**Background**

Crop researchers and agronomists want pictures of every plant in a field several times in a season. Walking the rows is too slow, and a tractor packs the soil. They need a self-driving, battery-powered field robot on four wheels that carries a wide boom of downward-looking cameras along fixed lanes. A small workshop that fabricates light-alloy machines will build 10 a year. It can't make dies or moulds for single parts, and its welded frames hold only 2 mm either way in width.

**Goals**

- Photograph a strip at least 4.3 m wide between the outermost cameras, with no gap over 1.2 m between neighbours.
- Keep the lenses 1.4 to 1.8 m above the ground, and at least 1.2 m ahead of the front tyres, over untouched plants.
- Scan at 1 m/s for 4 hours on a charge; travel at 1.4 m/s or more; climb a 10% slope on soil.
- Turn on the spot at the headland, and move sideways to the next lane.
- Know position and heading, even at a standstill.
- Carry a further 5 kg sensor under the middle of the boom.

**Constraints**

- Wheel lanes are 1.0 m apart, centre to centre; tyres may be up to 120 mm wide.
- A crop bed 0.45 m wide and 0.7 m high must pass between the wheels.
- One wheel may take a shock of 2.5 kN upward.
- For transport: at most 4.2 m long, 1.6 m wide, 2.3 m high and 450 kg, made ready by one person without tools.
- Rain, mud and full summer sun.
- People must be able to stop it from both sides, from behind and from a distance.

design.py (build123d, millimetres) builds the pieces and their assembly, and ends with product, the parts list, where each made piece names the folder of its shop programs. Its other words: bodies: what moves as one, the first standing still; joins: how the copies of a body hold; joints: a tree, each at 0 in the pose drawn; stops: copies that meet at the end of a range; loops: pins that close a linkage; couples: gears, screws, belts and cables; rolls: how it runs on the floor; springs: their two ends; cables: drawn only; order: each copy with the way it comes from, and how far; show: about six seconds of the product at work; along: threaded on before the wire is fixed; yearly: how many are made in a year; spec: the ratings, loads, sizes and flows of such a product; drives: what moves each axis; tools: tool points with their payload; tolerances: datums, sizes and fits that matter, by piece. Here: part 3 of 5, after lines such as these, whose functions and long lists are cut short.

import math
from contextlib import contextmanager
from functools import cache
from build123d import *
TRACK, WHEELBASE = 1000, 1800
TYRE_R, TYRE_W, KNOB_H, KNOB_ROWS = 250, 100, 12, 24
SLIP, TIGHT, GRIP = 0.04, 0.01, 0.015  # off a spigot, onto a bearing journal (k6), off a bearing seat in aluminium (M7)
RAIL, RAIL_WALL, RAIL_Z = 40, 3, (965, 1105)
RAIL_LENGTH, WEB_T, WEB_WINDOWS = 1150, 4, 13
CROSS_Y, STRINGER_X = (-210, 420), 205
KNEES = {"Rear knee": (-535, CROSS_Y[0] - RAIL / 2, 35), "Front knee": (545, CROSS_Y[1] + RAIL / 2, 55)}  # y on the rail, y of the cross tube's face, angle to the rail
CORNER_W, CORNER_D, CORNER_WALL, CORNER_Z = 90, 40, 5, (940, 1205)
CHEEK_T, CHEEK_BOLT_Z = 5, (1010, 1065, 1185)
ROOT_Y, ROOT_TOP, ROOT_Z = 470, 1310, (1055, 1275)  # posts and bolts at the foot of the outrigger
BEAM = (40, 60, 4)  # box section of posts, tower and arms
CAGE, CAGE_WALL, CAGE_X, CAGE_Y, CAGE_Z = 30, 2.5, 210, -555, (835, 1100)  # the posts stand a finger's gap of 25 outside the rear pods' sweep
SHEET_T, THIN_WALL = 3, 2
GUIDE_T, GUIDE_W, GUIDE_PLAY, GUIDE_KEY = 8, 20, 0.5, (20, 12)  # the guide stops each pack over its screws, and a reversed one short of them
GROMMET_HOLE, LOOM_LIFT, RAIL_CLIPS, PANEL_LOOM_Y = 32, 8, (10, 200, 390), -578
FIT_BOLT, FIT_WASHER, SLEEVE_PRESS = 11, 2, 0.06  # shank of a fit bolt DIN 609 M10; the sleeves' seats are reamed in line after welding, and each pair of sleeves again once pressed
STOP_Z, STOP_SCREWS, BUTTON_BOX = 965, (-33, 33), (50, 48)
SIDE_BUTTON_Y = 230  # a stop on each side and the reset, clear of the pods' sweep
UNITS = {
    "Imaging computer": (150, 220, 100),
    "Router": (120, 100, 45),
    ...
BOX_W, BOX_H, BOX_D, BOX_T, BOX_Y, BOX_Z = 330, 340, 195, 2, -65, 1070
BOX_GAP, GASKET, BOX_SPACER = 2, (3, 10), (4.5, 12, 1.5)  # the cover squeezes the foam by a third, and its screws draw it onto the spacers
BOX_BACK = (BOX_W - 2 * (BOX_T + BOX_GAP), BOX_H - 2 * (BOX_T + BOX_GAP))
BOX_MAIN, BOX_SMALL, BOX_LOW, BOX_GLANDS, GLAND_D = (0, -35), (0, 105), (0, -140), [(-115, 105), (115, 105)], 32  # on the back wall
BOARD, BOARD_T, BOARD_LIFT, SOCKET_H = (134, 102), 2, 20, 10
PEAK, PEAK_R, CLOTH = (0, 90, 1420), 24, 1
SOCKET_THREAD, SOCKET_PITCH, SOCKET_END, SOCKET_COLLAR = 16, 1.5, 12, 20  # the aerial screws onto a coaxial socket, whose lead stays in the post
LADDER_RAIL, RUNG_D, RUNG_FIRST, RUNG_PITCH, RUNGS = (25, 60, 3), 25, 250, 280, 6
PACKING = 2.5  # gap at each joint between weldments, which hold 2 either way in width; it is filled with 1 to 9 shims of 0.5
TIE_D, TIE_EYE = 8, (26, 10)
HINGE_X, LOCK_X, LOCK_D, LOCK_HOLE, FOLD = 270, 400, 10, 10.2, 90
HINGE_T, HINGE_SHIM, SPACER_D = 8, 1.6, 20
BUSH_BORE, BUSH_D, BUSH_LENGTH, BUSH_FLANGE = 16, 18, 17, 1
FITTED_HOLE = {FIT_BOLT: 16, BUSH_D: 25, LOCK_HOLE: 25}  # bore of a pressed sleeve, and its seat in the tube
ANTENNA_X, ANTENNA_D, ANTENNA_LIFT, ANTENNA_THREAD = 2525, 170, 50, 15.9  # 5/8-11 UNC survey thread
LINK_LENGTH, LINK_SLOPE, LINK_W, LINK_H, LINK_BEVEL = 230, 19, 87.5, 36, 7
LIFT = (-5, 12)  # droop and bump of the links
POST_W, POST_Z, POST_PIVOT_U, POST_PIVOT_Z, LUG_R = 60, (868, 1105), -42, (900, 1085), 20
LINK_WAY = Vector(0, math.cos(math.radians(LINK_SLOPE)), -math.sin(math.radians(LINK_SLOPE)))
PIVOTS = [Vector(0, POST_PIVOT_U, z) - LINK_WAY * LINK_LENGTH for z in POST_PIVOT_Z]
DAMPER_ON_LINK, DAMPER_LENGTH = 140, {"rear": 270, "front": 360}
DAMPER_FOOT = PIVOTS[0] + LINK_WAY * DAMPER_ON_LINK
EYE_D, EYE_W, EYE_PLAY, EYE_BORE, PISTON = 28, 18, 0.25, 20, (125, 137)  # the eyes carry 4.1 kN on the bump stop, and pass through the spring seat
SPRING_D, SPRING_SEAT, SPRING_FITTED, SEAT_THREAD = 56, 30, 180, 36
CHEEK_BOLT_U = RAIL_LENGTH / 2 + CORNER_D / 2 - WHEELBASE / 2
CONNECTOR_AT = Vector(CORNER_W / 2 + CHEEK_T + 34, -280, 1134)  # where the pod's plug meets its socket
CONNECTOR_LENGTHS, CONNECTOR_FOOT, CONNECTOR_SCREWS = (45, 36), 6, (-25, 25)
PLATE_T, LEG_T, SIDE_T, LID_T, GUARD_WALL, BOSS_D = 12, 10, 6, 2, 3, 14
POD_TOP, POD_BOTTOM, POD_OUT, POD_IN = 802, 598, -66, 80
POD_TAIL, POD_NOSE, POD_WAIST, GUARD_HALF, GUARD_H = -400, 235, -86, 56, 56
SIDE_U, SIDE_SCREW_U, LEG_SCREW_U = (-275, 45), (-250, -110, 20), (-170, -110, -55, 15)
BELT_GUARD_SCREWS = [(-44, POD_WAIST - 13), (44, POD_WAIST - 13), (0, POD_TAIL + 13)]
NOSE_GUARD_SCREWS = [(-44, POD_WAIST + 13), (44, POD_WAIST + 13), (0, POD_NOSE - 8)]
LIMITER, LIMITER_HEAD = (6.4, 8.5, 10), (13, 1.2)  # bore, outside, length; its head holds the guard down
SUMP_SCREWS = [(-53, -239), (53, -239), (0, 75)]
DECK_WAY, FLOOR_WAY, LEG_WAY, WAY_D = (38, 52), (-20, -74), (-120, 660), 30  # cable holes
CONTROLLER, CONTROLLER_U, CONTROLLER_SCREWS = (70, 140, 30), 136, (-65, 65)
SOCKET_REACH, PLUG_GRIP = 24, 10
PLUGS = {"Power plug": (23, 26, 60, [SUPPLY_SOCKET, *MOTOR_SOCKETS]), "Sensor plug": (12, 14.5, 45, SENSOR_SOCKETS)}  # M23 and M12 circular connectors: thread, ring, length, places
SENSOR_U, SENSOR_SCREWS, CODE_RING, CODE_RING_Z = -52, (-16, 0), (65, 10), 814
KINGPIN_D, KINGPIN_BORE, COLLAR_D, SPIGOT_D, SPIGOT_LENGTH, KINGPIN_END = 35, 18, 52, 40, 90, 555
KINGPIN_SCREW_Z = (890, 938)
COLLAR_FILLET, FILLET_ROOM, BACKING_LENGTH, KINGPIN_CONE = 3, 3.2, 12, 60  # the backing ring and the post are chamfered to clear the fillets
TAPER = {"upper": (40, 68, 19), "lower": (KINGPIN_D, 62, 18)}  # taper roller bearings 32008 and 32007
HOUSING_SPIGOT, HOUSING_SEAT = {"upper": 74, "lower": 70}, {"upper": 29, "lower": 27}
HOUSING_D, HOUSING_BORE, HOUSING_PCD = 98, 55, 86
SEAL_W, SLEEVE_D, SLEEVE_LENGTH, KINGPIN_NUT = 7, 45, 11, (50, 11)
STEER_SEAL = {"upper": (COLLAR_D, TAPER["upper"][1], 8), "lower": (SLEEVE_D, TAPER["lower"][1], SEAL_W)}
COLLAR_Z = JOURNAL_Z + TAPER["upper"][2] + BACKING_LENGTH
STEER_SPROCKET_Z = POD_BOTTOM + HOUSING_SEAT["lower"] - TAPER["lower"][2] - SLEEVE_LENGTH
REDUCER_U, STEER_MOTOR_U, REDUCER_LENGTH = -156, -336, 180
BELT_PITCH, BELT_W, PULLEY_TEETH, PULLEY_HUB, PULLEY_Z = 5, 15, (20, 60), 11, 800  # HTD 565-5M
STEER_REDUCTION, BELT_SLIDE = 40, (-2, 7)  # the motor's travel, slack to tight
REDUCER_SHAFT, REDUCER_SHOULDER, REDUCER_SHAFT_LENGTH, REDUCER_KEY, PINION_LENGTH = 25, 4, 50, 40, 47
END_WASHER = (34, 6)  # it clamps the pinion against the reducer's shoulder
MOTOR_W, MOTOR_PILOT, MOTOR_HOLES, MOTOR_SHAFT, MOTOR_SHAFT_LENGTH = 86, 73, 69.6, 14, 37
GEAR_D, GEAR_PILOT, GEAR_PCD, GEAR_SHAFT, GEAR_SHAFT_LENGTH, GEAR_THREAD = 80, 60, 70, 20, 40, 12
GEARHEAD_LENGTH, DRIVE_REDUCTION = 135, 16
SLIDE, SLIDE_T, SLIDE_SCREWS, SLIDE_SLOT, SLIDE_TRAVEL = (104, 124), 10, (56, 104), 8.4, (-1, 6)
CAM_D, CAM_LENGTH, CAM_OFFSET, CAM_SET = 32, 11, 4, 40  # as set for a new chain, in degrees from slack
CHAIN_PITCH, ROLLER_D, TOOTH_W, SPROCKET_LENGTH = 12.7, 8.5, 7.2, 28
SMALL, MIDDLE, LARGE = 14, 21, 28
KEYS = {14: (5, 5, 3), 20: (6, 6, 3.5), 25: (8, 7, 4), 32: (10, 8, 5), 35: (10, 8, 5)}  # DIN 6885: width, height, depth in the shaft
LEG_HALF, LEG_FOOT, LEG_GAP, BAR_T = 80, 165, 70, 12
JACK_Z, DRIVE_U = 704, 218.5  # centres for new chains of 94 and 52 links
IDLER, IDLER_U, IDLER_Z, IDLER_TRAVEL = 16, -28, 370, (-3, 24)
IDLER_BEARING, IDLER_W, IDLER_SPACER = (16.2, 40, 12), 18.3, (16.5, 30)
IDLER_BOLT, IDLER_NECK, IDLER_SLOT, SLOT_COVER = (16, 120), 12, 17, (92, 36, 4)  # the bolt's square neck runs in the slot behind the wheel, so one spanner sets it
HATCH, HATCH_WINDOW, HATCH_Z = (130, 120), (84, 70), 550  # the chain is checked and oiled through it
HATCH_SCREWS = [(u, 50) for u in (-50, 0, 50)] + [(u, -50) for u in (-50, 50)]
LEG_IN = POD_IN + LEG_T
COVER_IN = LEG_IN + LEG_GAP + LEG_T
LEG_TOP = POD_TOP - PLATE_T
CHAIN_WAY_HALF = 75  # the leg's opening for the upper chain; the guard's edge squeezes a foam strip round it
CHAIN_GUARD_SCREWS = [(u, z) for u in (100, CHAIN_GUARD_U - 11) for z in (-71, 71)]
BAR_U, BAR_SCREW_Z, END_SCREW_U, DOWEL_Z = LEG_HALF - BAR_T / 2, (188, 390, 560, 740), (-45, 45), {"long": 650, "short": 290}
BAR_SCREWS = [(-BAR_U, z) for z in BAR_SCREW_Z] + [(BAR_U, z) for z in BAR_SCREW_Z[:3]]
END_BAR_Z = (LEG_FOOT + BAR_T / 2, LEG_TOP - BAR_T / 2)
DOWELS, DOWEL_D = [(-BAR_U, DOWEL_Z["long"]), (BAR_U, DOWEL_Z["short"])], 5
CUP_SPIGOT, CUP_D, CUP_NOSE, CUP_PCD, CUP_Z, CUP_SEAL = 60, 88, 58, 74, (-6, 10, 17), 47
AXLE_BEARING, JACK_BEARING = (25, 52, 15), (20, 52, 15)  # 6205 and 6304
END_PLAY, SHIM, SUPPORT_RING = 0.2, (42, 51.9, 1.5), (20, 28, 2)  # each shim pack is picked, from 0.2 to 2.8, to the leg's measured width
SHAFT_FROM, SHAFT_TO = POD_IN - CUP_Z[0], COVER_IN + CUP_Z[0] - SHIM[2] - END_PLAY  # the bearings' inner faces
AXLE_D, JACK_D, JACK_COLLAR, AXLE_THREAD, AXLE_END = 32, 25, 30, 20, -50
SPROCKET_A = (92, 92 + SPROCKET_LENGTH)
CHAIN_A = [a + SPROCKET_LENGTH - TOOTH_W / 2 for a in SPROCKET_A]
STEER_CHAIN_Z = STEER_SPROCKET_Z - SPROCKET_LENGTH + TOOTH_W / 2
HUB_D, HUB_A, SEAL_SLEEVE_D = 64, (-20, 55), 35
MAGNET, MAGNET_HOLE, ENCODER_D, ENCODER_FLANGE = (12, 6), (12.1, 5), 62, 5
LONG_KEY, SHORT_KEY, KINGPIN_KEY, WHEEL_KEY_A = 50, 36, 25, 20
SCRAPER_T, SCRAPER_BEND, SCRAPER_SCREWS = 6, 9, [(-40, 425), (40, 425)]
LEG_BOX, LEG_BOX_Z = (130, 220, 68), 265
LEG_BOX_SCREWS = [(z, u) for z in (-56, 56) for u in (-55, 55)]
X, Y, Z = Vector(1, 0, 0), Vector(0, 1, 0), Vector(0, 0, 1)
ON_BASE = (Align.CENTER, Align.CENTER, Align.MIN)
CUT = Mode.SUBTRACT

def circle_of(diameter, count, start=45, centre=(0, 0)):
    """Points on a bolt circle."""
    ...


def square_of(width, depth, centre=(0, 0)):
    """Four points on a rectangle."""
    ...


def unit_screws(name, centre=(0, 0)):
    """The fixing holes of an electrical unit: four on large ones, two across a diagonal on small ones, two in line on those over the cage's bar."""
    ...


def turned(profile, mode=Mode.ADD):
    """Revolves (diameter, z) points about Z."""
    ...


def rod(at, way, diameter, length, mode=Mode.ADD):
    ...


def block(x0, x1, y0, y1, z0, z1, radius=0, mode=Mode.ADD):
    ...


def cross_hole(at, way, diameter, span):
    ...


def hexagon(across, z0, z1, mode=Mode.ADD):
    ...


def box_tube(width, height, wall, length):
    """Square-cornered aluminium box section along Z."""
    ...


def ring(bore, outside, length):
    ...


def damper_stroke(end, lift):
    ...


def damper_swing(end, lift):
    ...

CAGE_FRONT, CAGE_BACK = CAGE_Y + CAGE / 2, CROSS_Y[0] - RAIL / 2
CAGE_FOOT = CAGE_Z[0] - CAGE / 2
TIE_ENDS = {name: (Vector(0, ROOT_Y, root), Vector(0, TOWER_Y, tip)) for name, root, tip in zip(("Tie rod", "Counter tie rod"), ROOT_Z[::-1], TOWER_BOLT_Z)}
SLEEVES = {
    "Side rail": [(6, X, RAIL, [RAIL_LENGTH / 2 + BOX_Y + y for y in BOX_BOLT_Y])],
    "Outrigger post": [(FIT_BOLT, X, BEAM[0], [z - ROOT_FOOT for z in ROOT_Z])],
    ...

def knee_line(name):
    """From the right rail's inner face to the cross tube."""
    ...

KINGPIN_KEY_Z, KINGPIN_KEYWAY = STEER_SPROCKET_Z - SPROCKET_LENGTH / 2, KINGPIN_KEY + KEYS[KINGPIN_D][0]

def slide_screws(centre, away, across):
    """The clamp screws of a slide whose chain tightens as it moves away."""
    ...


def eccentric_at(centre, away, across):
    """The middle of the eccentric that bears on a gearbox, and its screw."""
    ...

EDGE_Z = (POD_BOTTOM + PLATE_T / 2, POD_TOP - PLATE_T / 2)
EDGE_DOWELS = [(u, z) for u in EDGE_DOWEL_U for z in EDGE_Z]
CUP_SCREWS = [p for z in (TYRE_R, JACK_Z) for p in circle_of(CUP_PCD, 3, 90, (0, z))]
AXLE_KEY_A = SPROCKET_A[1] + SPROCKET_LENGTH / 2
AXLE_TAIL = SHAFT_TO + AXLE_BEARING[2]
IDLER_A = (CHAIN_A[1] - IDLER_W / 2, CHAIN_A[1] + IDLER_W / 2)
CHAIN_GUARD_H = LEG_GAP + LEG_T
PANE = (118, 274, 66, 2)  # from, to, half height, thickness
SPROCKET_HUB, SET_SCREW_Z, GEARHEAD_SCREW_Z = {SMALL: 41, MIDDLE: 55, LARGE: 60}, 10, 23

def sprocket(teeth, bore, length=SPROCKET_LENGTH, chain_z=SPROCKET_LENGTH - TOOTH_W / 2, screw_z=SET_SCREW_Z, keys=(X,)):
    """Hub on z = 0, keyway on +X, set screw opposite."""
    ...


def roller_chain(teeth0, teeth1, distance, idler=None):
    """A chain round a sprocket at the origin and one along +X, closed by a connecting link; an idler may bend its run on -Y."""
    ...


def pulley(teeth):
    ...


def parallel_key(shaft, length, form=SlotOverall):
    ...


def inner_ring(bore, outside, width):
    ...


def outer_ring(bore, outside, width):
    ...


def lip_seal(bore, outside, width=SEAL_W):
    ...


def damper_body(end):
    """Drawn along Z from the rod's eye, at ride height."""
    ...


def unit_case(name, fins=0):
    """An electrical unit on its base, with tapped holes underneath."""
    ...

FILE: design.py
def make_twin_aerial():
    with BuildPart() as aerial:
        turned([(0, 0), (46, 0), (46, 16, 8), (0, 16)])
        for side in (-1, 1):
            rod((side * 6, 0, 9), Vector(side * 0.64, 0, 0.77), 11, 145)
        rod((0, 0, 0), Z, SOCKET_THREAD, SOCKET_END + 1, CUT)
    return aerial.part


def make_aerial_socket():
    with BuildPart() as socket:
        rod((0, 0, -SOCKET_END), Z, SOCKET_THREAD, 2 * SOCKET_END)
        rod((0, 0, 0), Z, SOCKET_COLLAR, CLOTH)
    return socket.part


def tie_rod(name):
    """From its eye at the root, along Z; the eye at the tower lies further along +X."""
    outside, width = TIE_EYE
    end = Vector(BEAM[0] + PACKING, 0, (TIE_ENDS[name][1] - TIE_ENDS[name][0]).length)
    with BuildPart() as tie:
        rod((0, 0, 0), end, TIE_D, end.length)
        for at, way in ((Vector(), end.normalized()), (end, -end.normalized())):
            rod(at - X * width / 2, X, outside, width)
            rod(at + way * 40, way, TIE_D + 3, 50)
            cross_hole(at, X, FIT_BOLT, width)
    return tie.part


def make_tie_rod():
    return tie_rod("Tie rod")


def make_counter_tie_rod():
    return tie_rod("Counter tie rod")


def make_lock_pin():
    with BuildPart() as pin:
        turned([(0, -90), (LOCK_D - 2, -90), (LOCK_D, -88), (LOCK_D, 0), (18, 0), (18, 24), (0, 24)])
        rod((-24, 0, 22), X, 12, 48)
    return pin.part


def make_cable_gland():
    with BuildPart() as gland:
        hexagon(36, 0, 6)
        turned([(0, -11), (GLAND_D, -11), (GLAND_D, 6), (35, 6), (35, 26, 5), (0, 26)])
        Hole(11)
    return gland.part


def make_box_gasket():
    with BuildPart() as gasket:
        box_tube(BOX_BACK[0] + 2 * GASKET[0], BOX_BACK[1] + 2 * GASKET[0], *GASKET)
    return gasket.part


def make_chain_guard_gasket():
    thickness, width = GASKET
    with BuildPart() as gasket:
        block(0, thickness, -CHAIN_WAY_HALF - width, CHAIN_WAY_HALF + width, 0, CHAIN_GUARD_H)
        block(0, thickness, -CHAIN_WAY_HALF, CHAIN_WAY_HALF, 0, CHAIN_GUARD_H - width, mode=CUT)
    return gasket.part


def make_box_spacer():
    return ring(*BOX_SPACER)


def make_grommet():
    with BuildPart() as grommet:
        turned([(25, -2 - SHEET_T), (36, -2 - SHEET_T), (36, -SHEET_T), (GROMMET_HOLE, -SHEET_T), (GROMMET_HOLE, 0), (38, 0), (38, 2), (25, 2)])
    return grommet.part


def cable_bush(bore, hole):
    with BuildPart() as bush:
        turned([(bore, -LEG_T), (hole + 0.6, -LEG_T), (hole + 0.6, 0), (hole + 5, 0), (hole + 5, 2), (bore, 2)])
    return bush.part


def make_rung_cap():
    plug = RUNG_D - 2 * THIN_WALL + SLIP  # its ribs are drawn as pressed flat
    with BuildPart() as cap:
        turned([(0, 3), (RUNG_D, 3, 2), (RUNG_D, 0), (plug, 0), (plug, -11), (plug - 4, -11), (plug - 4, 0), (0, 0)])
    return cap.part


def make_cable_clip():
    with BuildPart() as clip:
        block(-10, 10, -10, 10, 0, 1, 2)
        block(-2.5, 2.5, -4, 4, 0, 3)
        rod((-2.5, 0, LOOM_LIFT + 0.3), X, 2 * LOOM_LIFT, 5)
        cross_hole((0, 0, LOOM_LIFT + 0.2), X, 14.4, 5)
    return clip.part


def make_compression_limiter():
    (bore, outside, length), (head, thick) = LIMITER, LIMITER_HEAD
    with BuildPart() as sleeve:
        turned([(bore, 0), (head, 0), (head, -thick), (outside, -thick), (outside, -length), (bore, -length)])
    return sleeve.part


def make_board_spacer():
    with BuildPart() as pillar:
        hexagon(7, 0, BOARD_LIFT)
        Hole(2)
    return pillar.part


def make_clinch_nut():
    with BuildPart() as nut:
        turned([(4, -0.9), (5.4, -0.9), (5.4, 0), (7.9, 0), (7.9, 2), (4, 2)])
    return nut.part


def cap_screw(size, length):
    head = {4: 7, 6: 10, 8: 13, 10: 16}[size]
    with BuildPart() as screw:
        turned([(0, -length), (size - 1, -length), (size, 0.5 - length), (size, 0), (head, 0), (head, size), (0, size)])
        hexagon({4: 3, 6: 5, 8: 6, 10: 8}[size], 0.45 * size, size, CUT)
    return screw.part


def hex_bolt(size, length, across, head):
    with BuildPart() as bolt:
        turned([(0, -length), (size - 1.2, -length), (size, 0.6 - length), (size, 0), (0, 0)])
        hexagon(across, 0, head)
    return bolt.part


def flange_bolt(length):
    plain = hex_bolt(10, length, 15, 9)
    with BuildPart() as bolt:
        add(plain)
        turned([(0, 0), (22, 0), (22, 1.5), (14, 3), (0, 3)])
    return bolt.part


FIT_THREAD = 19.5  # DIN 609


def fit_bolt(length):
    plain, shank, end = hex_bolt(10, length, 16, 6.4), FIT_BOLT - 0.02, FIT_THREAD - length
    with BuildPart() as bolt:
        add(plain)
        turned([(0, end), (10, end), (shank, end + 0.5), (shank, 0), (0, 0)])
    return bolt.part


FLANGE_NUTS = {6: (10, 14.2, 6, 9.1), 10: (15, 21.8, 10, 13.5), 12: (18, 26, 12, 16.1), 16: (24, 34.5, 16, 20.3)}  # DIN 6926: flats, flange, thread, height


def flange_nut(size):
    across, rim, thread, height = FLANGE_NUTS[size]
    plain = hex_nut(size, across, thread, height - thread)
    with BuildPart() as nut:
        add(plain)
        turned([(across - 1, 0), (rim, 0), (rim, 0.15 * size), (across - 1, 0.3 * size)])
    return nut.part


def shoulder_screw(length):
    with BuildPart() as screw:
        turned([(0, -length - 18), (10, -length - 18), (12, -length - 17), (12, -length), (BUSH_BORE - 1, -length), (BUSH_BORE - 0.02, 0.5 - length), (BUSH_BORE - 0.02, 0), (24, 0), (24, 10), (22, 11), (0, 11)])
        hexagon(8, 5, 11, CUT)
    return screw.part


def hex_nut(size, across, height, collar=0):
    with BuildPart() as nut:
        hexagon(across, 0, height)
        if collar:
            turned([(0, height), (across - 1, height), (0.8 * across, height + collar), (0, height + collar)])
        Hole(size / 2)
    return nut.part


def set_screw(size, length):
    with BuildPart() as screw:
        turned([(0, -length), (0.8 * size, -length), (size, 0.1 * size - length), (size, 0), (0, 0)])
        hexagon(size / 2, -size / 2, 0, CUT)
    return screw.part


def make_set_screw():
    return set_screw(6, 8)


def make_tapping_screw():
    with BuildPart() as screw:
        turned([(0, -16), (1, -16), (4.8, -12.2), (4.8, 0), (9.1, 0), (9.1, 2.3), (6.1, 4), (0, 4)])
        with Locations((0, 0, 4)):
            Box(4.6, 1, 4, mode=CUT)
            Box(1, 4.6, 4, mode=CUT)
    return screw.part


def plain_pin(diameter, length):
    with BuildPart() as pin:
        Cylinder(diameter / 2, length, align=ON_BASE)
    return pin.part


def make_gearhead_sprocket():
    return sprocket(SMALL, GEAR_SHAFT, chain_z=SPROCKET_LENGTH / 2, screw_z=GEARHEAD_SCREW_Z)


def make_reducer_sprocket():
    return sprocket(SMALL, REDUCER_SHAFT, PINION_LENGTH, POD_BOTTOM - REDUCER_SHOULDER - STEER_CHAIN_Z, screw_z=None)


def make_jackshaft_sprocket():
    return sprocket(MIDDLE, JACK_D)


def make_jackshaft_pinion_sprocket():
    return sprocket(SMALL, JACK_D)


def make_axle_sprocket():
    return sprocket(LARGE, AXLE_D)


def make_kingpin_sprocket():
    return sprocket(LARGE, KINGPIN_D, keys=(Y, -Y))


def make_upper_drive_chain():
    return roller_chain(MIDDLE, SMALL, DRIVE_U)


def make_lower_drive_chain():
    return roller_chain(LARGE, SMALL, JACK_Z - TYRE_R, (IDLER_Z - TYRE_R, IDLER_U))


def make_steering_chain():
    return roller_chain(LARGE, SMALL, -REDUCER_U)


def make_motor_pulley():
    return pulley(PULLEY_TEETH[0])


def make_reducer_pulley():
    return pulley(PULLEY_TEETH[1])


def make_key_8x7x50():
    return parallel_key(JACK_D, LONG_KEY)


def make_key_10x8x36():
    return parallel_key(AXLE_D, SHORT_KEY)


def make_key_10x8x25():
    return parallel_key(KINGPIN_D, KINGPIN_KEY, Rectangle)

def make_upper_steering_bearing_outer_ring():
    return outer_ring(*TAPER["upper"])


def make_upper_steering_bearing_inner_ring():
    return inner_ring(*TAPER["upper"])


def make_lower_steering_bearing_outer_ring():
    return outer_ring(*TAPER["lower"])


def make_lower_steering_bearing_inner_ring():
    return inner_ring(*TAPER["lower"])


def make_axle_bearing_outer_ring():
    return outer_ring(*AXLE_BEARING)


def make_axle_bearing_inner_ring():
    return inner_ring(*AXLE_BEARING)


def make_jackshaft_bearing_outer_ring():
    return outer_ring(*JACK_BEARING)


def make_jackshaft_bearing_inner_ring():
    return inner_ring(*JACK_BEARING)


def make_upper_steering_seal():
    return lip_seal(*STEER_SEAL["upper"])


def make_lower_steering_seal():
    return lip_seal(*STEER_SEAL["lower"])


def make_axle_seal():
    return lip_seal(SEAL_SLEEVE_D, CUP_SEAL)


def make_pivot_washer():
    return ring(17, 28, 90 - LINK_W)


def make_hinge_shim():
    return ring(16.1, 22, HINGE_SHIM)


def make_bearing_shim():
    return ring(*SHIM)


def make_support_ring():
    return ring(*SUPPORT_RING)


def make_rear_damper():
    return damper_body("rear")


def make_front_damper():
    return damper_body("front")


def make_encoder_magnet():
    return plain_pin(*MAGNET)


def make_imaging_computer():
    return unit_case("Imaging computer", 12)


def make_router():
    return unit_case("Router")


def make_converter():
    return unit_case("Converter", 5)


def make_bus_box():
    return unit_case("Bus box")


def make_fuse_box():
    return unit_case("Fuse box")


def make_converter_fuse():
    return unit_case("Converter fuse")


def make_contactor():
    return unit_case("Contactor")


def make_precharge_relay():
    return unit_case("Precharge relay")


def make_safety_relay():
    return unit_case("Safety relay")


def make_inertial_sensor():
    return unit_case("Inertial sensor")


def make_boom_inertial_sensor():
    return unit_case("Boom inertial sensor")


def make_battery_plug():
    return unit_case("Battery plug")


def make_navigation_computer():
    return unit_case("Navigation computer", 10)


def make_satellite_receiver():
    return unit_case("Satellite receiver")


def make_radio_stop_receiver():
    return unit_case("Radio stop receiver")


def make_camera_switch():
    return unit_case("Camera switch")


def make_antenna_bolt():
    return hex_bolt(ANTENNA_THREAD, 127, 24, 10)


def make_idler_bolt():
    size, length = IDLER_BOLT
    with BuildPart() as bolt:
        with BuildSketch(Plane.XZ) as head:
            with BuildLine():
                Polyline((0, 8.5), (0, 0), (19, 0), (19, 1))
                TangentArc((0, 8.5), (19, 1), tangent=(1, 0))
            make_face()
        revolve(head.sketch, Axis.Z)
        block(-size / 2, size / 2, -size / 2, size / 2, -IDLER_NECK, 0, 1)
        rod((0, 0, 0), -Z, size, length)
    return bolt.part


def make_gland_nut():
    return hex_nut(GLAND_D, 41, 7)


def make_kingpin_grommet():
    return cable_bush(15, KINGPIN_BORE)


def make_cable_bush():
    return cable_bush(26, WAY_D)


def make_shoulder_screw_16x80():
    return shoulder_screw(80)


def make_shoulder_screw_16x90():
    return shoulder_screw(90)


def make_shoulder_screw_16x100():
    return shoulder_screw(100)


def make_cap_screw_m4x10():
    return cap_screw(4, 10)


def make_cap_screw_m4x16():
    return cap_screw(4, 16)


def make_cap_screw_m6x12():
    return cap_screw(6, 12)


def make_cap_screw_m6x16():
    return cap_screw(6, 16)


def make_cap_screw_m6x20():
    return cap_screw(6, 20)


def make_cap_screw_m6x25():
    return cap_screw(6, 25)


def make_cap_screw_m6x35():
    return cap_screw(6, 35)


def make_cap_screw_m6x55():
    return cap_screw(6, 55)


def make_cap_screw_m6x70():
    return cap_screw(6, 70)


def make_cap_screw_m6x80():
    return cap_screw(6, 80)


def make_cap_screw_m8x20():
    return cap_screw(8, 20)


def make_cap_screw_m8x25():
    return cap_screw(8, 25)


def make_cap_screw_m10x25():
    return cap_screw(10, 25)


def make_fit_bolt_m10x60():
    return fit_bolt(60)


def make_fit_bolt_m10x90():
    return fit_bolt(90)


def make_fit_bolt_m10x100():
    return fit_bolt(100)


def make_fit_bolt_washer():
    return ring(FIT_BOLT + 0.5, 22, FIT_WASHER)


def make_outrigger_shim():
    return ring(FIT_BOLT + 0.5, 22, PACKING)


def make_bolt_m10x80():
    return flange_bolt(80)


def make_bolt_m10x100():
    return flange_bolt(100)


def make_bolt_m10x120():
    return flange_bolt(120)


def make_bolt_m10x160():
    return flange_bolt(160)


def make_nut_m6():
    return hex_nut(6, 10, 5.2)


def make_lock_nut_m6():
    return flange_nut(6)


def make_lock_nut_m10():
    return flange_nut(10)


def make_lock_nut_m12():
    return flange_nut(12)


def make_lock_nut_m16():
    return flange_nut(16)


def make_lock_nut_m20():
    return hex_nut(20, 30, 18, 6)


def make_washer_m4():
    return ring(4.3, 9, 0.8)


def make_washer_m8():
    return ring(8.4, 16, 1.6)


def make_washer_m20():
    return ring(21, 37, 3)


def make_dowel_5x20():
    return plain_pin(DOWEL_D, 20)


# ================================================================ Layout, written in the order of assembly
PLACES, BODIES, JOINS, ORDER = {}, {"frame": []}, [], []
JOINTS, LOOPS, COUPLES, STOPS, SPRINGS, DRIVES, WHEELS, CABLES = [], [], [], [], [], [], [], []
BENCHES, UNSLEEVED = [ORDER], []
M4X10, M4X16, M6X12, M6X16, M6X20, M6X25, M6X70, M6X80, M8X20, M8X25, M10X25 = (
    f"Cap screw M{size}, thread lock" for size in ("4x10", "4x16", "6x12", "6x16", "6x20", "6x25", "6x70", "6x80", "8x20", "8x25", "10x25"))


class Station:
    """Sets pieces down about an origin. A mirrored station turns the same symmetric pieces over."""

    def __init__(self, origin=(0, 0, 0), sx=1, sy=1):
        self.origin, self.sx, self.sy, self.body = Vector(origin), sx, sy, "frame"

    def way(self, v):
        v = Vector(v)
        return Vector(self.sx * v.X, self.sy * v.Y, v.Z)

    def point(self, p):
        return self.origin + self.way(p)

    def copy(self, piece, at, z=Z, x=None, y=None, up=None, body=None):
        """One copy with its Z and X, or Z and Y (up), along these ways; a flat piece is given by X and Y."""
        x = self.way(x if x is not None else Z if abs(z.X) > 0.9 else X)
        z = self.way(z) if y is None else x.cross(self.way(y))
        if up is not None:
            x = self.way(up).cross(z)
        PLACES.setdefault(piece, []).append(Location(Plane(self.point(at), x_dir=x, z_dir=z)))
        name = f"{piece}-{len(PLACES[piece])}"
        BODIES.setdefault(body or self.body, []).append(name)
        return name

    def step(self, names, side, travel=60):
        """A step of assembly: the copies come in from that side or along a list of moves, or are laid in place."""
        if isinstance(side, str):
            how = {"in_place": side}
        elif isinstance(side, list):
            how = {"path": [self.way(move) for move in side]}
        else:
            how = {"from": self.way(side), "travel": travel}
        BENCHES[-1].append({"put": names, **(how if BENCHES[-1] else {})})

    def put(self, piece, at, z=Z, x=None, y=None, up=None, side=None, travel=60, body=None, **joins):
        name = self.copy(piece, at, z, x, y, up, body)
        self.step([name], z if side is None else side, travel)
        UNSLEEVED.extend((name, self.body, Plane(PLACES[piece][-1]), *row) for row in SLEEVES.get(piece, ()))
        for kind, others in joins.items():
            JOINS.extend([name, other, kind] for other in ([others] if isinstance(others, str) else others))
        return name

    def screws(self, piece, points, out, travel=40, body=None):
        names = [self.copy(piece, p, out, body=body) for p in points]
        self.step(names, out, travel)
        return names

    def bolts(self, piece, points, out, grip, nut="Lock nut M10", body=None):
        """Through bolts with their nuts."""
        self.screws(piece, points, out, grip + 45, body)
        self.screws(nut, [Vector(p) - out * grip for p in points], -out, 35, body)

    @contextmanager
    def group(self, name, side, travel):
        """What is put inside is built aside, then fitted as one."""
        BENCHES.append([])
        yield
        steps = BENCHES.pop()
        BENCHES[-1].append({"group": name, "steps": steps})
        self.step(["@" + name], side, travel)

    def joint(self, name, on, moves, at, axis, kind="hinge", **more):
        JOINTS.append({"name": name, "type": kind, "on": on, "moves": moves, "at": self.point(at), "axis": axis, **more})
        return name


def fit_sleeves():
    """The sleeves of the tubes set so far, bonded or pressed; they go in from outside, once welding is over."""
    s = Station()
    while UNSLEEVED:
        tube, body, plane, bolt, way, width, places = UNSLEEVED.pop(0)
        out = plane.from_local_coords(way) - plane.origin
        out = -out if out.X * plane.origin.X < -1 else out
        piece, join = (f"Fitted sleeve {bolt:.0f}x{width}", "press") if bolt in FITTED_HOLE else (f"Crush sleeve M{bolt}x{width}", "glue")
        sleeves = [s.copy(piece, plane.from_local_coords(Z * z) - out * width / 2, out, body=body) for z in places]
        s.step(sleeves, [out * (width + 10), Z * 100])
        JOINS.extend([sleeve, tube, join] for sleeve in sleeves)


def weld_frame():
    s, rails, cross, uprights = Station(), {}, {}, {}
    for side in (-1, 1):
        x = side * TRACK / 2
        ends = [[], []] if side < 0 else [[cross[y, z] for y in CROSS_Y] for z in RAIL_Z]
        lower = s.put("Side rail", (x, -RAIL_LENGTH / 2, RAIL_Z[0]), Y, X * side, side=X, weld=ends[0])
        web = s.put("Lattice web", (x, 0, sum(RAIL_Z) / 2), x=Y, y=Z, side=Z, weld=lower)
        upper = s.put("Side rail", (x, -RAIL_LENGTH / 2, RAIL_Z[1]), Y, X * side, side=Z, weld=[web, *ends[1]])
        rails[side] = lower, upper
        for end in (-1, 1):
            s.put("Corner tube", (x, end * (RAIL_LENGTH + CORNER_D) / 2, CORNER_Z[0]), side=Y * end, weld=[lower, upper])
        if side < 0:
            for y in CROSS_Y:
                for z, rail in zip(RAIL_Z, (lower, upper)):
                    cross[y, z] = s.put("Cross tube", (x + RAIL / 2, y, z), X, Z, weld=rail)
    for side in (-1, 1):
        for z, way in zip(RAIL_Z, (-Z, Z)):
            s.put("Stringer", (side * STRINGER_X, CROSS_Y[0] + RAIL / 2, z), Y, way, side=way, weld=[cross[y, z] for y in CROSS_Y])
        for (name, (start, _, _)), y in zip(KNEES.items(), CROSS_Y):
            line = knee_line(name)
            way = Vector(side * line.X, line.Y).normalized()
            inboard = (way * way.X - X).normalized() * side
            for z, rail, out in zip(RAIL_Z, rails[side], (-Z, Z)):
                s.put(name, (side * (TRACK - RAIL) / 2, start, z), way, inboard, side=out, weld=[rail, cross[y, z]])
        tie_x = (TRACK - RAIL) / 2 + round(knee_line("Rear knee").X)
        s.put("Cross tie", (side * tie_x, CROSS_Y[0], RAIL_Z[0] + RAIL / 2), side=Y, weld=[cross[CROSS_Y[0], z] for z in RAIL_Z])
        s.put("Outrigger post", (side * STRINGER_X, ROOT_Y, RAIL_Z[0] - RAIL / 2), side=Y, weld=[cross[CROSS_Y[1], z] for z in RAIL_Z])
        x = side * CAGE_X
        hanger = s.put("Cage hanger", (x, CAGE_BACK + CAGE / 2, CAGE_FOOT), side=-Z, weld=cross[CROSS_Y[0], RAIL_Z[0]])
        sides = [s.put("Cage side", (x, CAGE_FRONT, z), Y, way, side=-Y, weld=to) for z, way, to in zip(CAGE_Z, (-Z, Z), (hanger, cross[CROSS_Y[0], RAIL_Z[1]]))]
        uprights[side] = hanger, s.put("Cage post", (x, CAGE_Y, CAGE_FOOT), Z, -Y, side=-Y, weld=sides), sides[0]
    hangers, posts, sills = zip(*uprights.values())
    s.put("Cage bar", (CAGE / 2 - CAGE_X, CAGE_BACK + CAGE / 2, CAGE_Z[0]), X, Z, side=-Z, weld=hangers)
    for z in CAGE_Z:
        s.put("Cage bar", (CAGE / 2 - CAGE_X, CAGE_Y, z), X, Z, side=-Y, weld=posts)
    plate = s.put("Battery tray", (0, 0, CAGE_Z[0] + (CAGE + SHEET_T) / 2), side=X, travel=450, weld=sills)
    s.put("Battery guide", (0, 0, CAGE_Z[0] + CAGE / 2 + SHEET_T + GUIDE_T / 2), side=-Y, travel=400, weld=plate)
    fit_sleeves()


def pin_link(s, at, link):
    """A shoulder screw through both jaws of a link."""
    s.put("Pivot washer", at - X * LINK_W / 2, -X, body=link)
    s.bolts("Shoulder screw 16x90", [at + X * (LINK_W / 2 - 90)], -X, 90, "Lock nut M12", link)


def hang_suspension(s, name, end):
    """Cheeks, parallel links, spring damper and socket of one corner."""
    lower, upper, post, barrel, piston = (f"{name} {part}" for part in ("lower link", "upper link", "post", "damper", "damper rod"))
    outer, title, eye = CORNER_W / 2 + CHEEK_T, end.capitalize(), DAMPER_FOOT + Z * DAMPER_LENGTH[end]
    for side in (-1, 1):
        s.put(f"{title} cheek", (side * (outer - CHEEK_T / 2), 0, 0), x=Y, y=Z, side=X * side)
    s.bolts("Bolt M10x120", [(-outer, CHEEK_BOLT_U, z) for z in CHEEK_BOLT_Z], -X, 2 * outer)
    for pivot, body in zip(PIVOTS, (lower, upper)):
        with s.group(body, Y, 200):
            link = s.put("Suspension link", pivot, X.cross(LINK_WAY), LINK_WAY, body=body)
            for side in (-1, 1):
                s.put("Pivot bush", pivot + X * side * LINK_W / 2, X * side, body=body, press=link)
    s.bolts("Shoulder screw 16x100", [p - X * outer for p in PIVOTS], -X, 2 * outer, "Lock nut M12")
    with s.group(barrel, Z, 420):
        unit = [s.copy(f"{title} damper", DAMPER_FOOT, up=Y, body=barrel), s.copy(f"{title} damper rod", DAMPER_FOOT, body=piston)]
        s.step(unit, Z)
        spring = s.put(f"{title} spring", DAMPER_FOOT + Z * SPRING_SEAT, side=-Z, travel=230, body=piston)
        s.put("Spring seat", DAMPER_FOOT, side=-Z, body=piston)
        for piece, at, body, owner in zip(("Upper eye spacer", "Lower eye spacer"), (eye, DAMPER_FOOT), (barrel, piston), unit):
            for out in (-X, X):
                s.put(piece, at + out * EYE_W / 2, out, body=body, press=owner)
    s.bolts("Shoulder screw 16x100", [eye - X * outer], -X, 2 * outer, "Lock nut M12")
    pin_link(s, DAMPER_FOOT, lower)
    s.put("Corner socket", CONNECTOR_AT, Y, X, side=X)
    s.screws(M4X10, [(outer + CONNECTOR_FOOT, CHEEK_BOLT_U, CONNECTOR_AT.Z + z) for z in CONNECTOR_SCREWS], X)

    across = X * s.sy
    lift = s.joint(f"{name} suspension", "frame", lower, PIVOTS[0], across, range=LIFT, holds_by=[spring, unit[0]])
    s.joint(f"{name} upper pivot", "frame", upper, PIVOTS[1], across, range=LIFT)
    s.joint(f"{name} post pivot", lower, post, (0, POST_PIVOT_U, POST_PIVOT_Z[0]), across, range=[-LIFT[1], -LIFT[0]])
    s.joint(f"{name} damper eye", "frame", barrel, eye, across, range=[damper_swing(end, angle) for angle in LIFT])
    s.joint(f"{name} damper stroke", barrel, piston, DAMPER_FOOT + Z * PISTON[0], Z, "slide", range=[damper_stroke(end, angle) for angle in LIFT])
    LOOPS.append({"between": [upper, post], "at": s.point((0, POST_PIVOT_U, POST_PIVOT_Z[1])), "axis": across})
    LOOPS.append({"between": [piston, lower], "at": s.point(DAMPER_FOOT), "axis": across})
    STOPS.extend({"joint": lift, "at": angle, "between": unit} for angle in LIFT)
    SPRINGS.append({"copy": spring, "from": [piston, s.point(DAMPER_FOOT + Z * SPRING_SEAT)], "to": [barrel, s.point(DAMPER_FOOT + Z * (SPRING_SEAT + SPRING_FITTED))]})
    return lower, upper


def fit_bearing(s, piece, at, z, side, shaft_body):
    """Both rings of a bearing in one step: outer, inner."""
    rings = [s.copy(f"{piece} outer ring", at, z), s.copy(f"{piece} inner ring", at, z, body=shaft_body)]
    s.step(rings, side)
    return rings


def fit_keyed(s, piece, at, z, key, shaft, body, side=None, screw_z=SET_SCREW_Z):
    """A sprocket or pulley on its key, locked by its set screw."""
    wheel = s.put(piece, at, z, key, side=side, travel=100, body=body)
    s.screws("Set screw M6x8, thread lock", [Vector(at) + z * screw_z - key * (shaft / 2 + 8)], -key, 20, body)
    return wheel


def fit_key(s, piece, shaft, at, along, out, body, **joins):
    s.put(piece, Vector(at) + out * (shaft / 2 - KEYS[shaft][2]), out, along, travel=15, body=body, **joins)


def fit_gearbox(s, parts, face, out, away, across, key, wall):
    """A gearbox through the window of a plate, on its slide behind that plate; parts are (piece, body)."""
    s.put("Gearbox slide", face + out * SLIDE_T / 2, out, away)
    clamps = slide_screws(face - out * wall, away, across)
    s.screws("Washer M8", clamps, -out)
    s.screws(M8X25, [p - out * 1.6 for p in clamps], -out)
    gearbox = [s.copy(piece, face, out, key, body=body) for piece, body in parts]
    s.step(gearbox, -out, 200)
    s.screws(M6X20, [face + out * SLIDE_T + away * i + across * j for i, j in circle_of(GEAR_PCD, 4)], out)
    middle, screw = eccentric_at(face - out * wall, away, across)
    s.put("Tensioner eccentric", middle, -out, (screw - middle).normalized())
    s.screws(M8X20, [screw - out * CAM_LENGTH], -out)
    return gearbox


def build_pod(s, name):
    """The pod, built up on its leg plate with the wheel drive: motor, 16:1 gearhead, chain 14:21, jackshaft, chain 14:28, axle."""
    pod, wheel, idler, jack, carrier, rotor = (f"{name} {part}" for part in ("pod", "wheel", "idler", "jackshaft", "gearhead output", "drive rotor"))
    plate = s.put("Leg plate", (POD_IN + LEG_T / 2, 0, 0), x=Y, y=Z)
    s.put("Cable bush", (LEG_IN, *LEG_WAY), X, press=plate)
    shafts = [("Axle", TYRE_R, wheel, "Axle bearing", "Axle seal"), ("Jackshaft", JACK_Z, jack, "Jackshaft bearing", "End cap")]
    cups = [s.put("Bearing cup", (POD_IN, 0, z), -X, Z) for z in (TYRE_R, JACK_Z)]
    s.screws(M6X20, [(POD_IN - CUP_Z[1], *p) for p in CUP_SCREWS], -X)
    made = []
    for (piece, z, body, bearing, seal), cup, key in zip(shafts, cups, (Z, -Y)):
        outer, inner = fit_bearing(s, bearing, (SHAFT_FROM, 0, z), -X, X, body)
        JOINS.append([outer, cup, "press"])
        made.append(s.put(piece, (0, 0, z), X, key, travel=150, body=body, press=inner))
        s.put(seal, (POD_IN - CUP_Z[2] + SEAL_W, 0, z), -X, travel=130, press=cup)
    axle, jackshaft = made

    face, flange_a = Vector(LEG_IN, DRIVE_U, JACK_Z), LEG_IN - GEARHEAD_LENGTH
    gearhead = fit_gearbox(s, [("Drive gearhead", pod), ("Drive gearhead output", carrier), ("Drive gearhead input", rotor)], face, X, Y, -Z, Z, LEG_T)
    motor = [s.copy("Drive motor", (flange_a, DRIVE_U, JACK_Z), X, -Y), s.copy("Drive motor rotor", (flange_a, DRIVE_U, JACK_Z), X, Z, body=rotor)]
    s.step(motor, -X)
    s.screws(M6X25, [(flange_a - 10, *p) for p in square_of(MOTOR_HOLES, MOTOR_HOLES, (DRIVE_U, JACK_Z))], -X, 160)

    fit_key(s, "Key 8x7x50", JACK_D, (SPROCKET_A[1], 0, JACK_Z), X, -Y, jack, press=jackshaft)
    fit_key(s, "Key 10x8x36", AXLE_D, (AXLE_KEY_A, 0, TYRE_R), X, Z, wheel, press=axle)
    first = [fit_keyed(s, "Jackshaft sprocket", (SPROCKET_A[0], 0, JACK_Z), X, -Y, JACK_D - SLIP / 2, jack),
             fit_keyed(s, "Gearhead sprocket", (CHAIN_A[0] - SPROCKET_LENGTH / 2, DRIVE_U, JACK_Z), X, Z, GEAR_SHAFT, carrier, screw_z=GEARHEAD_SCREW_Z)]
    second = [fit_keyed(s, "Axle sprocket", (SPROCKET_A[1], 0, TYRE_R), X, Z, AXLE_D - SLIP / 2, wheel), fit_keyed(s, "Jackshaft pinion sprocket", (SPROCKET_A[1], 0, JACK_Z), X, -Y, JACK_D - SLIP / 2, jack)]

    bars = [s.put(piece, (LEG_IN, u, 0), x=Z, y=X, side=X, travel=100) for piece, u in (("Long leg bar", -BAR_U), ("Short leg bar", BAR_U))]
    for piece, z in zip(("Leg end bar", "Leg top bar"), END_BAR_Z):
        s.put(piece, (LEG_IN, 0, z), x=Y, y=X, side=X, travel=100)
    s.screws(M6X25, [(POD_IN, *p) for p in BAR_SCREWS + [(u, z) for u in END_SCREW_U for z in END_BAR_Z]], -X)
    for p in DOWELS:
        s.put("Dowel 5x20", (POD_IN, *p), X, side=-X, press=plate)
    build_steering_box(s, name)

    on_bolt = lambda a: (a, IDLER_U, IDLER_Z)
    s.put("Slot cover", on_bolt(POD_IN - SLOT_COVER[2] / 2), -X, Y)
    s.put("Idler bolt", on_bolt(POD_IN - SLOT_COVER[2]), -X, travel=130)
    s.put("Long idler spacer", on_bolt(LEG_IN), X, travel=120)
    tensioner = [s.copy("Idler sprocket", on_bolt(CHAIN_A[1] - IDLER_BEARING[2] / 2), X, body=idler), s.copy("Idler inner ring", on_bolt(IDLER_A[0]), X)]
    s.step(tensioner, X, 80)
    s.put("Short idler spacer", on_bolt(IDLER_A[1]), X)
    upper = s.put("Upper drive chain", (CHAIN_A[0], 0, JACK_Z), X, Y, side="wound")
    lower = s.put("Lower drive chain", (CHAIN_A[1], 0, TYRE_R), x=Z, y=Y, side="wound")
    s.put("Leg cover", (COVER_IN - LEG_T / 2, 0, 0), x=Y, y=Z, side=X)
    s.screws(M6X25, [(COVER_IN, *p) for p in BAR_SCREWS], X)
    for p, bar in zip(DOWELS, bars):
        s.put("Dowel 5x20", (COVER_IN - 20, *p), X, press=bar)
    s.put("Slot cover", on_bolt(COVER_IN + SLOT_COVER[2] / 2), X, Y)
    s.put("Lock nut M16", on_bolt(COVER_IN + SLOT_COVER[2]), X)
    s.put("Leg hatch", (COVER_IN + SHEET_T / 2, 0, HATCH_Z), x=Y, y=Z, side=X)
    s.screws(M6X12, [(COVER_IN + SHEET_T, u, HATCH_Z + z) for u, z in HATCH_SCREWS], X)
    s.put("Encoder magnet", (AXLE_TAIL - MAGNET_HOLE[1], 0, TYRE_R), X, body=wheel, glue=axle)
    s.put("Support ring", (SHAFT_TO - SUPPORT_RING[2], 0, JACK_Z), X, body=jack)
    for (_, z, body, bearing, _), shaft in zip(shafts, made):
        outer, inner = fit_bearing(s, bearing, (SHAFT_TO, 0, z), X, X, body)
        JOINS.append([inner, shaft, "press"])
        s.put("Bearing shim", (SHAFT_TO + AXLE_BEARING[2], 0, z), X)
        cup = s.put("Bearing cup", (COVER_IN, 0, z), X, Z, press=outer)
    s.put("End cap", (COVER_IN + CUP_Z[2] - SEAL_W, 0, JACK_Z), X, press=cup)
    s.screws(M6X20, [(COVER_IN + CUP_Z[1], *p) for p in CUP_SCREWS[3:]], X)
    s.put("Wheel encoder", (COVER_IN + CUP_Z[1], 0, TYRE_R), X, Z)
    s.screws(M6X25, [(COVER_IN + CUP_Z[1] + ENCODER_FLANGE, *p) for p in CUP_SCREWS[:3]], X)

    s.joint(wheel, pod, wheel, (0, 0, TYRE_R), -X)
    s.joint(idler, pod, idler, on_bolt(CHAIN_A[1]), -X)
    s.joint(jack, pod, jack, (SPROCKET_A[1], 0, JACK_Z), -X)
    s.joint(carrier, pod, carrier, face, -X)
    s.joint(rotor, pod, rotor, (flange_a, DRIVE_U, JACK_Z), -X)
    COUPLES.append({"follows": jack, "drive": wheel, "ratio": LARGE / SMALL, "between": second[::-1], "belt": lower})
    COUPLES.append({"follows": idler, "drive": wheel, "ratio": -LARGE / IDLER, "between": [tensioner[0], second[0]], "belt": lower, "crossed": True})  # it runs on the chain's back
    COUPLES.append({"follows": carrier, "drive": jack, "ratio": MIDDLE / SMALL, "between": first[::-1], "belt": upper})
    COUPLES.append({"follows": rotor, "drive": carrier, "ratio": DRIVE_REDUCTION, "between": gearhead[:0:-1], "unit": True})
    # 1.6 N m (3.2 at peak) and 3000 rpm through 48:1 at 92%: 1.6 m/s over the ground
    DRIVES.append({"joint": wheel, "by": motor, "rated": 70, "peak": 140, "speed": 375, "brake": True})
    return axle


def build_steering_box(s, name):
    """Floor, bearing housing and deck, with the steering drive: motor, belt 20:60, 40:1 reducer."""
    pod, post, carrier, sun, rotor = (f"{name} {part}" for part in ("pod", "post", "reducer output", "reducer input", "steering rotor"))
    floor_top = POD_BOTTOM + PLATE_T
    floor = s.put("Pod floor", (0, 0, EDGE_Z[0]), x=X, y=Y, side=-X)
    s.screws(M6X25, [(LEG_IN, u, EDGE_Z[0]) for u in LEG_SCREW_U], X, 100)
    s.put("Cable duct", (*FLOOR_WAY, floor_top), glue=floor)
    housing = s.put("Steering housing", (0, 0, POD_BOTTOM), travel=220)
    s.screws(M6X25, [(*p, POD_BOTTOM) for p in circle_of(HOUSING_PCD, 4)], -Z)
    for end, z, out in (("upper", POD_TOP, Z), ("lower", POD_BOTTOM, -Z)):
        cup, _ = fit_bearing(s, f"{end.capitalize()} steering bearing", Z * z - out * HOUSING_SEAT[end], out, out, post)
        JOINS.append([cup, housing, "press"])
        s.put(f"{end.capitalize()} steering seal", Z * z - out * STEER_SEAL[end][2], out, press=housing)
    face = Vector(0, REDUCER_U, POD_BOTTOM)
    reducer = fit_gearbox(s, [("Steering reducer", pod), ("Steering reducer output", carrier), ("Steering reducer input", sun)], face, -Z, -Y, X, X, PLATE_T)
    deck = s.put("Pod deck", (0, 0, EDGE_Z[1]), x=X, y=Y, side=Z)
    s.screws(M6X25, [(*p, POD_TOP) for p in circle_of(HOUSING_PCD, 4)], Z)
    s.screws(M6X25, [(LEG_IN, u, EDGE_Z[1]) for u in LEG_SCREW_U], X, 100)
    for p in EDGE_DOWELS:
        s.put("Dowel 5x20", (LEG_IN - 20, *p), X, travel=100, press=last("Leg plate"))
    s.put("Kingpin grommet", (*DECK_WAY, POD_TOP), press=deck)
    s.put("Pod side", (POD_OUT - SIDE_T / 2, 0, 0), x=Y, y=Z, side=-X)
    s.screws(M6X20, [(POD_OUT - SIDE_T, u, z) for u in SIDE_SCREW_U for z in EDGE_Z], -X)
    motor = [s.copy("Steering motor", (0, STEER_MOTOR_U, LEG_TOP), Z, Y), s.copy("Steering motor rotor", (0, STEER_MOTOR_U, LEG_TOP), body=rotor)]
    s.step(motor, -Z)
    s.bolts("Cap screw M6x35", [(*p, POD_TOP) for p in square_of(MOTOR_HOLES, MOTOR_HOLES, (0, STEER_MOTOR_U))], Z, PLATE_T + 10, "Lock nut M6")
    pulleys = [fit_keyed(s, piece, (0, u, PULLEY_Z), Z, X, MOTOR_SHAFT, body, screw_z=PULLEY_HUB - 4.5) for piece, u, body in (("Motor pulley", STEER_MOTOR_U, rotor), ("Reducer pulley", REDUCER_U, sun))]
    belt = s.put("Steering belt", (0, STEER_MOTOR_U, PULLEY_Z + PULLEY_HUB + 2 + BELT_W / 2), Z, Y, side="wound")  # it is endless, and goes on with its pulleys
    s.put("Motor controller", (0, CONTROLLER_U, POD_TOP), up=Y)
    s.put("Steering encoder", (0, SENSOR_U, POD_TOP), up=Y)
    s.screws(M4X10, [(0, CONTROLLER_U + u, POD_TOP + 3) for u in CONTROLLER_SCREWS] + [(0, SENSOR_U + u, POD_TOP + 3) for u in SENSOR_SCREWS], Z)
    for piece, (_, _, _, places) in PLUGS.items():
        s.screws(piece, [(*p, POD_TOP - SOCKET_REACH + PLUG_GRIP) for p in places], -Z, 20)

    s.joint(carrier, pod, carrier, face, Z)
    s.joint(sun, pod, sun, face + Z * REDUCER_LENGTH, Z)
    s.joint(rotor, pod, rotor, (0, STEER_MOTOR_U, LEG_TOP), Z)
    COUPLES.append({"follows": sun, "drive": carrier, "ratio": STEER_REDUCTION, "between": reducer[:0:-1], "unit": True})
    COUPLES.append({"follows": rotor, "drive": sun, "ratio": PULLEY_TEETH[1] / PULLEY_TEETH[0], "between": pulleys, "belt": belt})


def fit_guards(s):
    """The guards slip down over the post. On the robot, the lids come off with the pod steered across."""
    for part, screws, side in (("Nose", NOSE_GUARD_SCREWS, Y), ("Belt", BELT_GUARD_SCREWS, -Y)):
        s.put(f"{part} guard", (0, 0, POD_TOP), up=Y, travel=320)
        s.put(f"{part} lid", (0, 0, POD_TOP + GUARD_H + LID_T / 2), x=X, y=Y, side=side, travel=130)
        s.screws(M6X70, [(*p, POD_TOP + GUARD_H + LID_T) for p in screws], Z, 80)
    s.put("Encoder box", (COVER_IN, 0, LEG_BOX_Z), X, Z)
    s.put("Encoder lid", (COVER_IN + LEG_BOX[2] + LID_T / 2, 0, LEG_BOX_Z), X, Z)
    s.screws(M6X80, [(COVER_IN + LEG_BOX[2] + LID_T, u, LEG_BOX_Z + z) for z, u in LEG_BOX_SCREWS], X, 90)
    s.put("Cable clip", (LEG_IN + 25, -LEG_HALF, 480), -Y, Z, glue=last("Long leg bar"))
    s.put("Scraper", (POD_IN, 0, 0), -X, up=Z)
    s.screws(M6X16, [(POD_IN - SCRAPER_T, *p) for p in SCRAPER_SCREWS], -X)


def screw_down_guard(s, points, out):
    for piece in ("Compression limiter", M6X20):
        s.screws(piece, points, out, 100)


def last(piece):
    return f"{piece}-{len(PLACES[piece])}"


def fit_post(s, post):
    """Post and kingpin go down into the pod's bearings; the fixed sprocket and the nut follow from below."""
    pod, s.body = s.body, post
    with s.group(post, Z, 320):
        upright = s.put("Steering post", (0, 0, POST_Z[0]), Z, Y)
        for z in POST_PIVOT_Z:
            for side in (-1, 1):
                s.put("Pivot bush", (side * POST_W / 2, POST_PIVOT_U, z), X * side, press=upright)
        kingpin = s.put("Kingpin", (0, 0, 0), Z, -Y, side=-Z, travel=110, glue=upright)  # retaining compound takes up the play of its screws
        s.put("Code ring", (0, 0, CODE_RING_Z), side=-Z, travel=280, glue=kingpin)
        s.put("Backing ring", (0, 0, COLLAR_Z - BACKING_LENGTH), side=-Z, travel=280, glue=kingpin)  # the compound also keeps water from the fillet
        s.put("Kingpin grommet", (0, 0, POST_Z[1]), press=upright)
        s.put("Kingpin grommet", (0, 0, KINGPIN_END), -Z, press=kingpin)
        for side in (-1, 1):
            s.screws(M8X20, [(side * POST_W / 2, 0, z) for z in KINGPIN_SCREW_Z], X * side)
    JOINS.append([last("Upper steering bearing inner ring"), kingpin, "press"])
    s.put("Kingpin sleeve", (0, 0, STEER_SPROCKET_Z), side=-Z)
    for side in (-Y, Y):
        fit_key(s, "Key 10x8x25", KINGPIN_D, (0, 0, KINGPIN_KEY_Z), Z, side, post)
    fixed = fit_keyed(s, "Kingpin sprocket", (0, 0, STEER_SPROCKET_Z), -Z, X, KINGPIN_D, post)
    s.put("Kingpin nut", (0, 0, STEER_SPROCKET_Z - SPROCKET_LENGTH), -Z)
    s.body = pod
    return fixed

def build_corner(name, sx, sy):
    """Pod and post are built, wired and tried on the bench; two shoulder screws and one plug join them to the robot."""
    s = Station((sx * TRACK / 2, sy * WHEELBASE / 2, 0), -sx, sy)
    pod, post, wheel, carrier = (f"{name} {part}" for part in ("pod", "post", "wheel", "reducer output"))
    links = hang_suspension(s, name, name.split()[0])
    s.body = pod
    with s.group(pod, Y, 450):
        axle = build_pod(s, name)
        fixed = fit_post(s, post)
        hub = Vector(0, REDUCER_U, POD_BOTTOM - REDUCER_SHOULDER)
        walking = s.put("Reducer sprocket", hub, -Z, X, body=carrier)
        s.put("Shaft end washer", hub - Z * PINION_LENGTH, -Z, body=carrier)
        s.screws(M10X25, [hub - Z * (PINION_LENGTH + END_WASHER[1])], -Z, body=carrier)
        chain = s.put("Steering chain", (0, 0, STEER_CHAIN_Z), Z, -Y, side="wound")
        s.put("Steering chain guard", (0, 0, POD_BOTTOM), -Z, up=Y, travel=80)
        screw_down_guard(s, [(*p, POD_BOTTOM - LIMITER[2]) for p in SUMP_SCREWS], -Z)
        fit_guards(s)
    for z, link in zip(POST_PIVOT_Z, links):
        pin_link(s, Vector(0, POST_PIVOT_U, z), link)
    s.put("Corner plug", CONNECTOR_AT, Y, X, body="frame", snap=last("Corner socket"))
    s.put("Chain guard gasket", (LEG_IN, LEG_HALF, JACK_Z), X, Y, travel=100, glue=last("Leg cover"))
    with s.group(f"{name} chain guard", X, 100):
        guard = s.put("Drive chain guard", (LEG_IN, 0, JACK_Z), X, Y)
        s.put("Guard window", (COVER_IN - 4 - PANE[3] / 2, 0, JACK_Z), X, Y, side=-X, travel=100, glue=guard)
    screw_down_guard(s, [(LEG_IN + LIMITER[2], u, JACK_Z + z) for u, z in CHAIN_GUARD_SCREWS], X)

    s.body = wheel
    s.put("Axle sleeve", (HUB_A[1], 0, TYRE_R), X, side=-X, travel=130)
    fit_key(s, "Key 8x7x50", AXLE_BEARING[0], (WHEEL_KEY_A, 0, TYRE_R), X, Z, wheel, press=axle)
    s.step([s.copy(piece, (0, 0, TYRE_R), X, Z) for piece in ("Wheel rim", "Tyre")], -X, 130)
    s.put("Washer M20", (HUB_A[0], 0, TYRE_R), -X)
    s.put("Lock nut M20", (HUB_A[0] - 3, 0, TYRE_R), -X)

    steering = s.joint(f"{name} steering", post, pod, (0, 0, JACK_Z), Z, range=[-180, 180])  # the limit for the leads in the kingpin, kept by two absolute encoders
    COUPLES.append({"follows": carrier, "drive": steering, "ratio": -LARGE / SMALL, "between": [walking, fixed], "belt": chain})  # the pod walks round the fixed sprocket
    # 0.7 N m (1.4 at peak) and 3000 rpm through 240:1 at 88%; the controller limits the peak
    DRIVES.append({"joint": steering, "by": [last("Steering motor"), last("Steering motor rotor")], "rated": 140, "peak": 237, "speed": 75, "brake": True})
    WHEELS.append([wheel, last("Tyre")])
    return s


def fit_unit(s, name, origin, out, x, y, centre, wall, screw=M4X10):
    """An electrical unit on a sheet, screwed on from behind."""
    at = lambda p: Vector(origin) + x * p[0] + y * p[1]
    parts = [s.copy(name, at(centre), out, x)]
    if name == "Isolator":
        parts.append(s.copy("Isolator key", at(centre) + out * UNITS[name][2], out, x))
    s.step(parts, out)
    s.screws(screw, [at(p) - out * wall for p in unit_screws(name, centre)], -out)


def fit_button(s, name, face, out, along):
    s.step([s.copy(f"{name} box", face, out, along), s.copy(name, face + out * BUTTON_BOX[1], out, along)], out)
    s.screws("Tapping screw", [face + out * 4 + along * k for k in STOP_SCREWS], out)


def side_button(side, z):
    return Vector(side * (TRACK + RAIL) / 2, SIDE_BUTTON_Y, z)


SIDE_BUTTONS = [("Stop button", -1, RAIL_Z[1]), ("Stop button", 1, RAIL_Z[1]), ("Reset button", -1, RAIL_Z[0])]


def fit_gland(s, at, out):
    s.put("Cable gland", at, out)
    s.put("Gland nut", Vector(at) - out * BOX_T, -out)


def box_wall(side):
    """Origin on the outside of a side box's back wall, and the way along it."""
    return Vector(side * (TRACK + RAIL) / 2, BOX_Y, BOX_Z), Y * side
